**Kick-off: clamp-to-pipe-thread adapter, 2 inch**

Breweries, dairies and pilot plants keep asking us how to join a 2 inch hygienic clamp line to pipes, hose tails and instruments with a 2 inch male taper pipe thread. We will make a straight adapter: tri-clamp at one end, female NPT at the other. The threaded joint is made once. The clamp joint is opened by hand at every clean.

**Must fit**
- Tri-clamp 64: flange 64 mm, rim 2.85 mm, back face sloping 20°, straight from 63 to 53 mm diameter. Half-round gasket groove, 1.6 mm radius, on a 56.5 mm circle. The clamp needs 8 mm free behind the rim.
- Line tube 50.8 x 1.65 mm, bore 47.5 mm, with no ledge or narrowing.
- 2-11.5 NPT to ASME B1.20.1, on any pipe within gauge.
- Smooth-jawed adjustable wrenches opening to 75 mm, used at up to 150 N·m.

**Targets**
- 47.6 bar at room temperature in a bolted clamp, proof-tested at 1.5 times that. Piping is supported nearby, so bending is small.
- Steam at 121 °C, hot caustic, acid rinse, 70% ethanol and occasional dilute bleach.
- Smooth wetted faces Ra 0.8 µm or finer, thread excepted.
- Drains when upright, clamp end down.
- At most 70 mm long and 0.70 kg.
- 3,000 a year, at a works cost of 45 euros or less.

**Who makes it**
Our own machine shop. Its lathes have no face-grooving tool, and they follow a taper only in steps of one thread turn.

---

**Two joints with different habits**

The clamp end is opened constantly and its shape is almost wholly given. The threaded end is wrenched up once and wedges itself tight. My freedom lies between them: how the body carries pressure, where the wrench goes, and how the bore gets from one size to the other.

There are three load cases. At 47.6 bar, pressure on the 47.5 mm bore pushes the ends apart with π/4 × 47.5² × 4.76 = 8.4 kN. If it reaches the gasket groove's 56.5 mm circle, that becomes 12 kN, and the clamp holds it through the back of the flange. The wrench brings 150 N·m. The taper thread stretches the socket from inside.

**One piece, and from what**

I could weld a standard ferrule to a threaded socket. That puts a weld in the wetted bore, to be ground flush and polished 3,000 times a year, so I make one piece. A forging or casting would still need the clamp face, seat, bore and thread cut, with tooling to pay for as well. At this volume and 45 euros I machine from bar.

Hollow bar, 71 mm outside and 45 mm inside, suits the cost aim better than solid. Over the 59.5 mm length the missing core is π/4 × 45² × 59.5 mm³, or 0.76 kg of stainless that I neither buy nor drill out. It leaves 0.75 mm a side to turn outside and 1.25 mm a side to clean up in the bore.

The material is stainless steel 316, in the low-carbon 316L grade. 304 is cheaper, but the bleach brings chlorides and the thread is a crevice that holds them, so I pay for the molybdenum.

**The neck and the clamp's seat**

Behind the flange the body narrows to a neck for the clamp. I want the neck thick and its root radius large, because the flange bends there. The seat limits both: it must stay straight in to 53 mm. A 1.6 mm radius between the 20° back and the neck uses up 2.1 mm of diameter, so the neck can be at most 50.9 mm. I take 50.8 mm, the tube's own outside size, and the seat runs straight to 52.9 mm.

That leaves a 1.65 mm wall, the thinnest in the fitting. Its hoop stress at 47.6 bar is 4.76 × 49.15 / (2 × 1.65) = 71 MPa, against a yield of 170 MPa. The flange root is worse off. I estimate a local peak of about 260 MPa in the radius, so its skin will yield slightly on first loading. The seat leaves no room for a much larger radius, so this goes to the proof test. Before release I must also work out how deep the yielding goes at 71.4 bar, and whether repeated loading could crack the root.

The socket's shoulder stands 13 mm from the sealing face. That leaves 10.15 mm behind the rim.

**How deep the pipe goes**

The pipe runs in five turns by hand and up to three by wrench. Pipe and socket may each be a gauge turn off, which adds two. So I cut ten turns to full depth: 10 × 2.209 = 22.1 mm from the mouth. The thread runs out within one more turn into a plain land, and the cone starts 26.5 mm from the mouth. A pipe at the end of the full thread is still 4.4 mm short of the cone, so the wedge is always the stop.

The pitch diameter is 58.325 mm at the mouth. Crest flats are 0.16 mm and root flats 0.1 mm, inside the standard's 0.084 to 0.186 mm. A 45° lead-in opens to 60.5 mm, just beyond the 60.06 mm thread roots, so the thread starts on a clean chamfer. It takes the crests off the first 2 mm.

From the land, a cone at 30° from the face leads down to the 47.5 mm bore. A square floor there would hold a ring of liquid 3.8 mm wide when the fitting stands upright.

**Where the wrench goes**

A hexagon body is the obvious choice. At the 0.70 kg limit it could be about 67.7 mm across flats, with 3.8 mm of wall outside the thread roots at the mouth, and it would need round bar of more than 78 mm. A round socket of 69.5 mm has 4.7 mm there all round, fits the 71 mm bar and weighs 0.61 kg. I choose round, with four milled flats so that the wrench can take a new grip every quarter turn.

The flats are 64 mm across, equal to the flange, so a wrench that fits them also passes the rim. Each is 27 mm wide and 12.5 mm long. On a 66 mm socket they would be only 16 mm wide, and the force at their edges would rise from 150 / 0.0271 = 5.5 kN to 9.3 kN.

The flats could sit over the thread, which would make the body about 17 mm shorter. The wall under the jaws would then be about 2.5 mm at its thinnest. The 70 mm limit lets me put them over the plain bore, where the wall is 8.25 mm. They are on the socket, so the torque goes straight into the thread and never through the thin neck.

**Making it**

The socket end comes first, in one chucking: face, turn, rough-bore the taper, chamfer and part off. The body is then turned round in soft jaws for the rim, neck, back cone and finished bore.

The lathe cannot cut the gasket groove, so it joins the flats in one mill set-up, flange up and centred on the rim. A ball mill cuts the groove and a chamfer mill breaks its lips by 0.2 mm, which spares the gasket's bead. A T-slot cutter makes the flats, which are open toward the neck. Each flat ends in a 0.5 mm step and then a 45° ramp. The step puts the foot of the ramp 0.5 mm outside the rim, so the chamfer mill can pass.

The thread takes a second mill set-up, mouth up, because the lathe would cut its taper in steps. The body is gripped by its flats and centred on the outside of the socket. An end mill finishes the taper, then a single-row thread mill spirals along it.

Deburring, polishing, degreasing and passivating follow. There is no coating, so the thread needs no allowance for one.

Nothing is bought in but the bar, and nothing is assembled here. On site the fitter tapes the male thread, screws the adapter on by hand and then wrenches it tight. The gasket, opposing ferrule and clamp follow, then a water test.

**Check against the memo**

- Clamp interface: met. Flange 64 mm, rim 2.85 mm, seat straight to 52.9 mm, groove as given, 10.15 mm free behind the rim.
- Bore: met at 47.5 mm, and nowhere narrower.
- NPT thread: met as designed, and to be checked for crest flats and by gauge before release. In the lathe's one-turn steps the thread would be up to 2.209 / 32 = 0.069 mm too shallow. That would widen the crest flats by 2 × 0.069 × tan 30° = 0.08 mm, to 0.24 mm, over the 0.186 mm limit. The mill follows the taper without steps, so they stay at 0.16 mm. The margin is small: a thread cut 0.02 mm too shallow uses it up.
- Pipe within gauge: met for depth, with thread cut to full depth as far as 22.1 mm from the mouth.
- Wrench: 64 mm across flats is met for jaws opening to 75 mm, but flush with the rim, so thick jaws can rub it. The flats must move slightly further apart to clear it. The 150 N·m is to be tested. The edges need a bearing strip about 2.6 mm wide to stay under yield (5.5 kN / 12.5 mm / 170 MPa), so I expect them to bruise. The flats must be made longer to spread the force; the 0.09 kg still free allows a body about 6 mm longer.
- 47.6 bar and proof at 71.4 bar: the neck wall is met, at 71 and 106 MPa. The flange root and the wrenched-up thread joint are to be tested, with the face checked for flatness afterwards. A wing-nut clamp will hold less than a bolted one: its joint is rated at 31 bar at 21 °C, which the instructions must state.
- Steam and cleaning agents: to be tested. The thread is the hard place to clean, and old tape must be picked out.
- Ra 0.8 µm: to be measured after polishing.
- Draining upright: met for the cone and bore; the thread gaps can hold some liquid. Lying on its side, the socket also holds a puddle below the bore.
- Length: met, 59.5 mm of the 70 allowed. Mass: met, 0.61 kg of 0.70.
- Cost: not costed, so 45 euros isn't shown; bar, machining and polishing must be priced before release. The second mill set-up adds to it.

One more trade-off comes with the taper. Three full wrench turns ask for 3 × 0.138 = 0.41 mm of interference on the diameter, or 0.7%. That is more than socket and pipe can take elastically, so some metal yields. This suits a joint made once, not one remade often.

design.py (build123d, millimetres) builds the pieces and their assembly, and ends with product, the parts list, where each made piece names the folder of its shop programs. Its other words: bodies: what moves as one, the first standing still; order: each copy with the way it comes from, and how far; stands: false if it is held, hung or bolted down; mounted: what a wall, door or bench holds; part_of: the larger machine; yearly: how many are made in a year; spec: the ratings, loads, sizes and flows of such a product.

FILE: design.py
import math

from build123d import *


LENGTH = 59.5

# Clamp end: tri-clamp 64 (ASME BPE), for 2 inch sanitary tube 50.8 x 1.65
FLANGE_D = 64
RIM = 2.85
RIM_R = 0.4
BACK_ANGLE = 20
GROOVE_D = 56.5  # gasket groove
GROOVE_R = 1.6
LIP_CHAMFER = 0.2  # spares the gasket's bead
NECK_D = 50.8
NECK_R = 1.6
BORE_D = 47.5

# Socket
SOCKET_D = 69.5
SHOULDER = 13  # from the sealing face
SHOULDER_CHAMFER = 0.5
MOUTH_CHAMFER = 1
ENTRY_D = 60.5  # 45 degree lead-in, to below the thread's roots
SOCKET_DEPTH = 26.5  # thread, run-out and a plain land
FLOOR_ANGLE = 30  # the cone that drains into the bore

# Flats for a 65 mm or adjustable wrench; polishing eases their edges, which are drawn sharp
FLATS = 4
ACROSS_FLATS = 64  # no less than the flange, so that thick jaws clear its rim
FLAT_END = 25.5  # from the sealing face
FLAT_STEP = 0.5  # at the foot of the ramp, so that its cutter passes the rim
RAMP_ANGLE = 45

# Thread: 2-11.5 NPT female (ASME B1.20.1), right-handed; diameters at the mouth
PITCH = 25.4 / 11.5
TAPER = 1 / 16
PITCH_D = 58.325
THREAD_ANGLE = 60
CREST_FLAT, ROOT_FLAT = 0.16, 0.1  # the standard allows 0.084 to 0.186
TURNS = 10  # full turns: 5 by hand, 3 by wrench, and 1 each for the tolerance of pipe and socket

ROLL = -12

FLANGE_ROOT = RIM + (FLANGE_D - NECK_D) / 2 * math.tan(math.radians(BACK_ANGLE))
FLANK_SLOPE = math.tan(math.radians(THREAD_ANGLE / 2))
MAJOR_D = PITCH_D + (PITCH / 2 - ROOT_FLAT) / FLANK_SLOPE
MINOR_D = PITCH_D - (PITCH / 2 - CREST_FLAT) / FLANK_SLOPE
THREAD_HEIGHT = (MAJOR_D - MINOR_D) / 2
THREAD_LENGTH = TURNS * PITCH
ENTRY_DEPTH = (ENTRY_D - MINOR_D) / (2 - TAPER)
FLOOR_D = MINOR_D - TAPER * SOCKET_DEPTH
CONE_DEPTH = SOCKET_DEPTH + (FLOOR_D - BORE_D) / 2 * math.tan(math.radians(FLOOR_ANGLE))


def make_adapter():
    """Axis along z, with the sealing face on z = 0."""
    with BuildPart() as adapter:
        # Flange, neck and socket
        with BuildSketch(Plane.XZ) as outline:
            Polygon((0, 0), (FLANGE_D / 2, 0), (FLANGE_D / 2, RIM), (NECK_D / 2, FLANGE_ROOT), (NECK_D / 2, SHOULDER),
                    (SOCKET_D / 2, SHOULDER), (SOCKET_D / 2, LENGTH), (0, LENGTH), align=None)
            fillet(outline.vertices().group_by(Axis.X)[-2], RIM_R)
            fillet(outline.vertices().group_by(Axis.X)[1], NECK_R)
            chamfer(outline.vertices().group_by(Axis.X)[-1].sort_by(Axis.Y)[0], SHOULDER_CHAMFER)
            chamfer(outline.vertices().group_by(Axis.X)[-1].sort_by(Axis.Y)[-1], MOUTH_CHAMFER)
        revolve(axis=Axis.Z)

        # Bore, cone, taper, lead-in and gasket groove
        with BuildSketch(Plane.XZ):
            Polygon((0, 0), (BORE_D / 2, 0), (BORE_D / 2, LENGTH - CONE_DEPTH), (FLOOR_D / 2, LENGTH - SOCKET_DEPTH),
                    (ENTRY_D / 2 - ENTRY_DEPTH, LENGTH - ENTRY_DEPTH), (ENTRY_D / 2, LENGTH), (0, LENGTH), align=None)
            with Locations((GROOVE_D / 2, 0)):
                Circle(GROOVE_R)
                Trapezoid(2 * (GROOVE_R + LIP_CHAMFER), GROOVE_R / 2, 45, align=(Align.CENTER, Align.MIN))
        revolve(axis=Axis.Z, mode=Mode.SUBTRACT)

        # Wrench flats, each ending in a low step and a ramp
        depth = (SOCKET_D - ACROSS_FLATS) / 2
        ramp_end = FLAT_END + (depth - FLAT_STEP) / math.tan(math.radians(RAMP_ANGLE))
        with BuildPart(mode=Mode.PRIVATE) as flat:
            with BuildSketch(Plane.XZ):
                Polygon((0, SHOULDER), (depth, SHOULDER), (depth, ramp_end), (FLAT_STEP, FLAT_END), (0, FLAT_END), align=None)
            extrude(amount=SOCKET_D / 2, both=True)
        with PolarLocations(ACROSS_FLATS / 2, FLATS):
            add(flat, mode=Mode.SUBTRACT)

        # Taper thread: one turn that runs out into the land, then the full turns out through the mouth
        vee_depth = THREAD_HEIGHT + ROOT_FLAT / 2
        vee_width = ROOT_FLAT + 2 * vee_depth * FLANK_SLOPE
        roots = [(MAJOR_D - TAPER * (THREAD_LENGTH - turn * PITCH)) / 2 for turn in range(TURNS + 2)]
        roots.insert(0, roots[0] - PITCH)
        inner_end = LENGTH - THREAD_LENGTH - PITCH
        with BuildLine() as helix:
            for turn, (start, end) in enumerate(zip(roots, roots[1:])):
                Helix(math.hypot(PITCH, end - start), PITCH, start, center=(0, 0, inner_end + turn * PITCH),
                      cone_angle=math.degrees(math.atan2(end - start, PITCH)))
        with BuildSketch(Plane.XZ):
            with Locations((roots[0], inner_end)):
                Polygon((0, -ROOT_FLAT / 2), (0, ROOT_FLAT / 2), (-vee_depth, vee_width / 2), (-vee_depth, -vee_width / 2), align=None)
        sweep(path=helix.wire(), is_frenet=True, mode=Mode.SUBTRACT)
    return adapter.part


AXIS_Z = SOCKET_D / 2

if __name__ == "__main__":
    assembly = Compound(children=[
        Pos(0, 0, AXIS_Z) * Rot(ROLL, 0, 0) * Rot(0, 90, -90) * make_adapter(),  # Adapter-1
    ])

BAR = 47.6  # the body's rating at 21 C
GRAMS = 610
WEIGHT = round(GRAMS * 9.81 / 1000, 1)
ON_SOCKET = [LENGTH - SOCKET_DEPTH / 2, -SOCKET_D / 2, AXIS_Z]
ON_FLAT = [(SHOULDER + FLAT_END) / 2, -ACROSS_FLATS / 2 * math.cos(math.radians(ROLL)),
           AXIS_Z - ACROSS_FLATS / 2 * math.sin(math.radians(ROLL))]
HAND_TIGHT, WRENCH_TIGHT = 5 * 360, 8 * 360
PIPE, GASKET, CLAMP = "2 inch male NPT pipe", "2 inch tri-clamp gasket", "2 inch tri-clamp"

product = {
    "name": "Sanitary adapter, 2 inch tri-clamp to 2 inch female NPT",
    "yearly": 3000,
    "pieces": {"Adapter": {"folder": "adapter", "finish": "polished stainless steel",
                           "material": "stainless steel 316",  # 316L
                           # d holds at the mouth; the thread tapers 1 in 16 from there
                           "threads": [{"male": False, "d": MAJOR_D, "pitch": PITCH, "from": [0, 0, LENGTH], "to": [0, 0, LENGTH - THREAD_LENGTH]}]}},
    "bodies": {"body": ["Adapter-1"]},
    "order": [{"put": ["Adapter-1"]}],
    "stands": False,
    "mounted": ["Adapter-1"],  # by the line's pipe and clamp
    "part_of": "sanitary pipe line",
    "spec": {
        "size": [LENGTH, SOCKET_D, SOCKET_D],
        "grams": GRAMS,
        "mates": [["Adapter-1", "tri-clamp 64"], ["Adapter-1", "2 NPT"]],
        "wetted": ["Adapter-1"],
        "meets": ["water", "ethanol", "bleach", "autoclave"],
        "range_c": [-40, 150],  # with an EPDM gasket
        "bar": BAR,
        "bar_at_c": {"body, in a bolted clamp": [[21, BAR], [121, 38], [150, 36]],  # falls with the yield of 316L
                     "joint, in a wing-nut clamp": [[21, 31], [121, 17], [150, 13]]},
        "loads": [{"in": "Adapter-1", "bar": BAR}],
        "flows": [{"of": "water", "bar": BAR, "in": [1, 0, AXIS_Z], "out": [LENGTH - 1, 0, AXIS_Z], "bore": BORE_D}],
        # Pipe, gasket and clamp belong to the line; the wing nut's acts stand at the rim that the clamp closes on
        "acts": [
            {"act": "lift", "mate": "bench", "from": 0, "to": 100, "grip": "Adapter-1", "at": ON_SOCKET,
             "by": ["its weight"], "curve": [[0, WEIGHT], [100, WEIGHT]], "source": "worked"},
            {"act": "screw onto the pipe by hand", "mate": PIPE, "from": 0, "to": HAND_TIGHT, "grip": "Adapter-1", "at": ON_SOCKET,
             "by": ["PTFE tape on the flanks"], "curve": [[0, 200], [HAND_TIGHT - 360, 600], [HAND_TIGHT, 3000]],
             "source": "turns from ASME B1.20.1, torque estimated"},
            {"act": "wrench tight", "mate": PIPE, "from": HAND_TIGHT, "to": WRENCH_TIGHT, "grip": "Adapter-1", "at": ON_FLAT,
             "by": ["taper wedging on the pipe"], "curve": [[HAND_TIGHT, 3000], [HAND_TIGHT + 360, 70000], [HAND_TIGHT + 720, 120000], [WRENCH_TIGHT, 150000]],
             "source": "turns from ASME B1.20.1, torque estimated"},
            {"act": "seat the gasket", "mate": GASKET, "from": 0, "to": GROOVE_R, "hold": "Adapter-1", "at": [0, -GROOVE_D / 2, AXIS_Z],
             "by": ["rubber bead in the groove"], "curve": [[0, 0], [GROOVE_R / 2, 2], [GROOVE_R, 8]], "source": "estimated"},
            {"act": "tighten the clamp's wing nut", "mate": CLAMP, "from": 0, "to": 1800, "hold": "Adapter-1", "at": [RIM, -FLANGE_D / 2, AXIS_Z],
             "by": ["clamp wedging on the flanges", "gasket squeeze"], "curve": [[0, 30], [1440, 60], [1690, 600], [1800, 2800]],
             "source": "maker's guide: finger-tight, then 1/4 to 1/3 turn, to 2.3 to 3.4 N m; the run-down is estimated"},
            {"act": "undo the clamp's wing nut", "mate": CLAMP, "from": 1800, "to": 0, "hold": "Adapter-1", "at": [RIM, -FLANGE_D / 2, AXIS_Z],
             "by": ["clamp wedging on the flanges"], "curve": [[1800, 2000], [1690, 400], [1440, 60], [0, 30]], "source": "estimated"},
            {"act": "pick the gasket out", "mate": GASKET, "from": GROOVE_R, "to": 0, "hold": "Adapter-1", "at": [0, -GROOVE_D / 2, AXIS_Z],
             "by": ["rubber sticking to the face"], "curve": [[GROOVE_R, 10], [GROOVE_R / 2, 2], [0, 0]], "source": "estimated"},
            {"act": "unscrew from the pipe", "mate": PIPE, "from": WRENCH_TIGHT, "to": 0, "grip": "Adapter-1", "at": ON_FLAT,
             "by": ["taper wedging on the pipe", "PTFE tape on the flanks"], "curve": [[WRENCH_TIGHT, 120000], [HAND_TIGHT, 2000], [0, 100]],
             "source": "estimated"},
        ],
    },
}
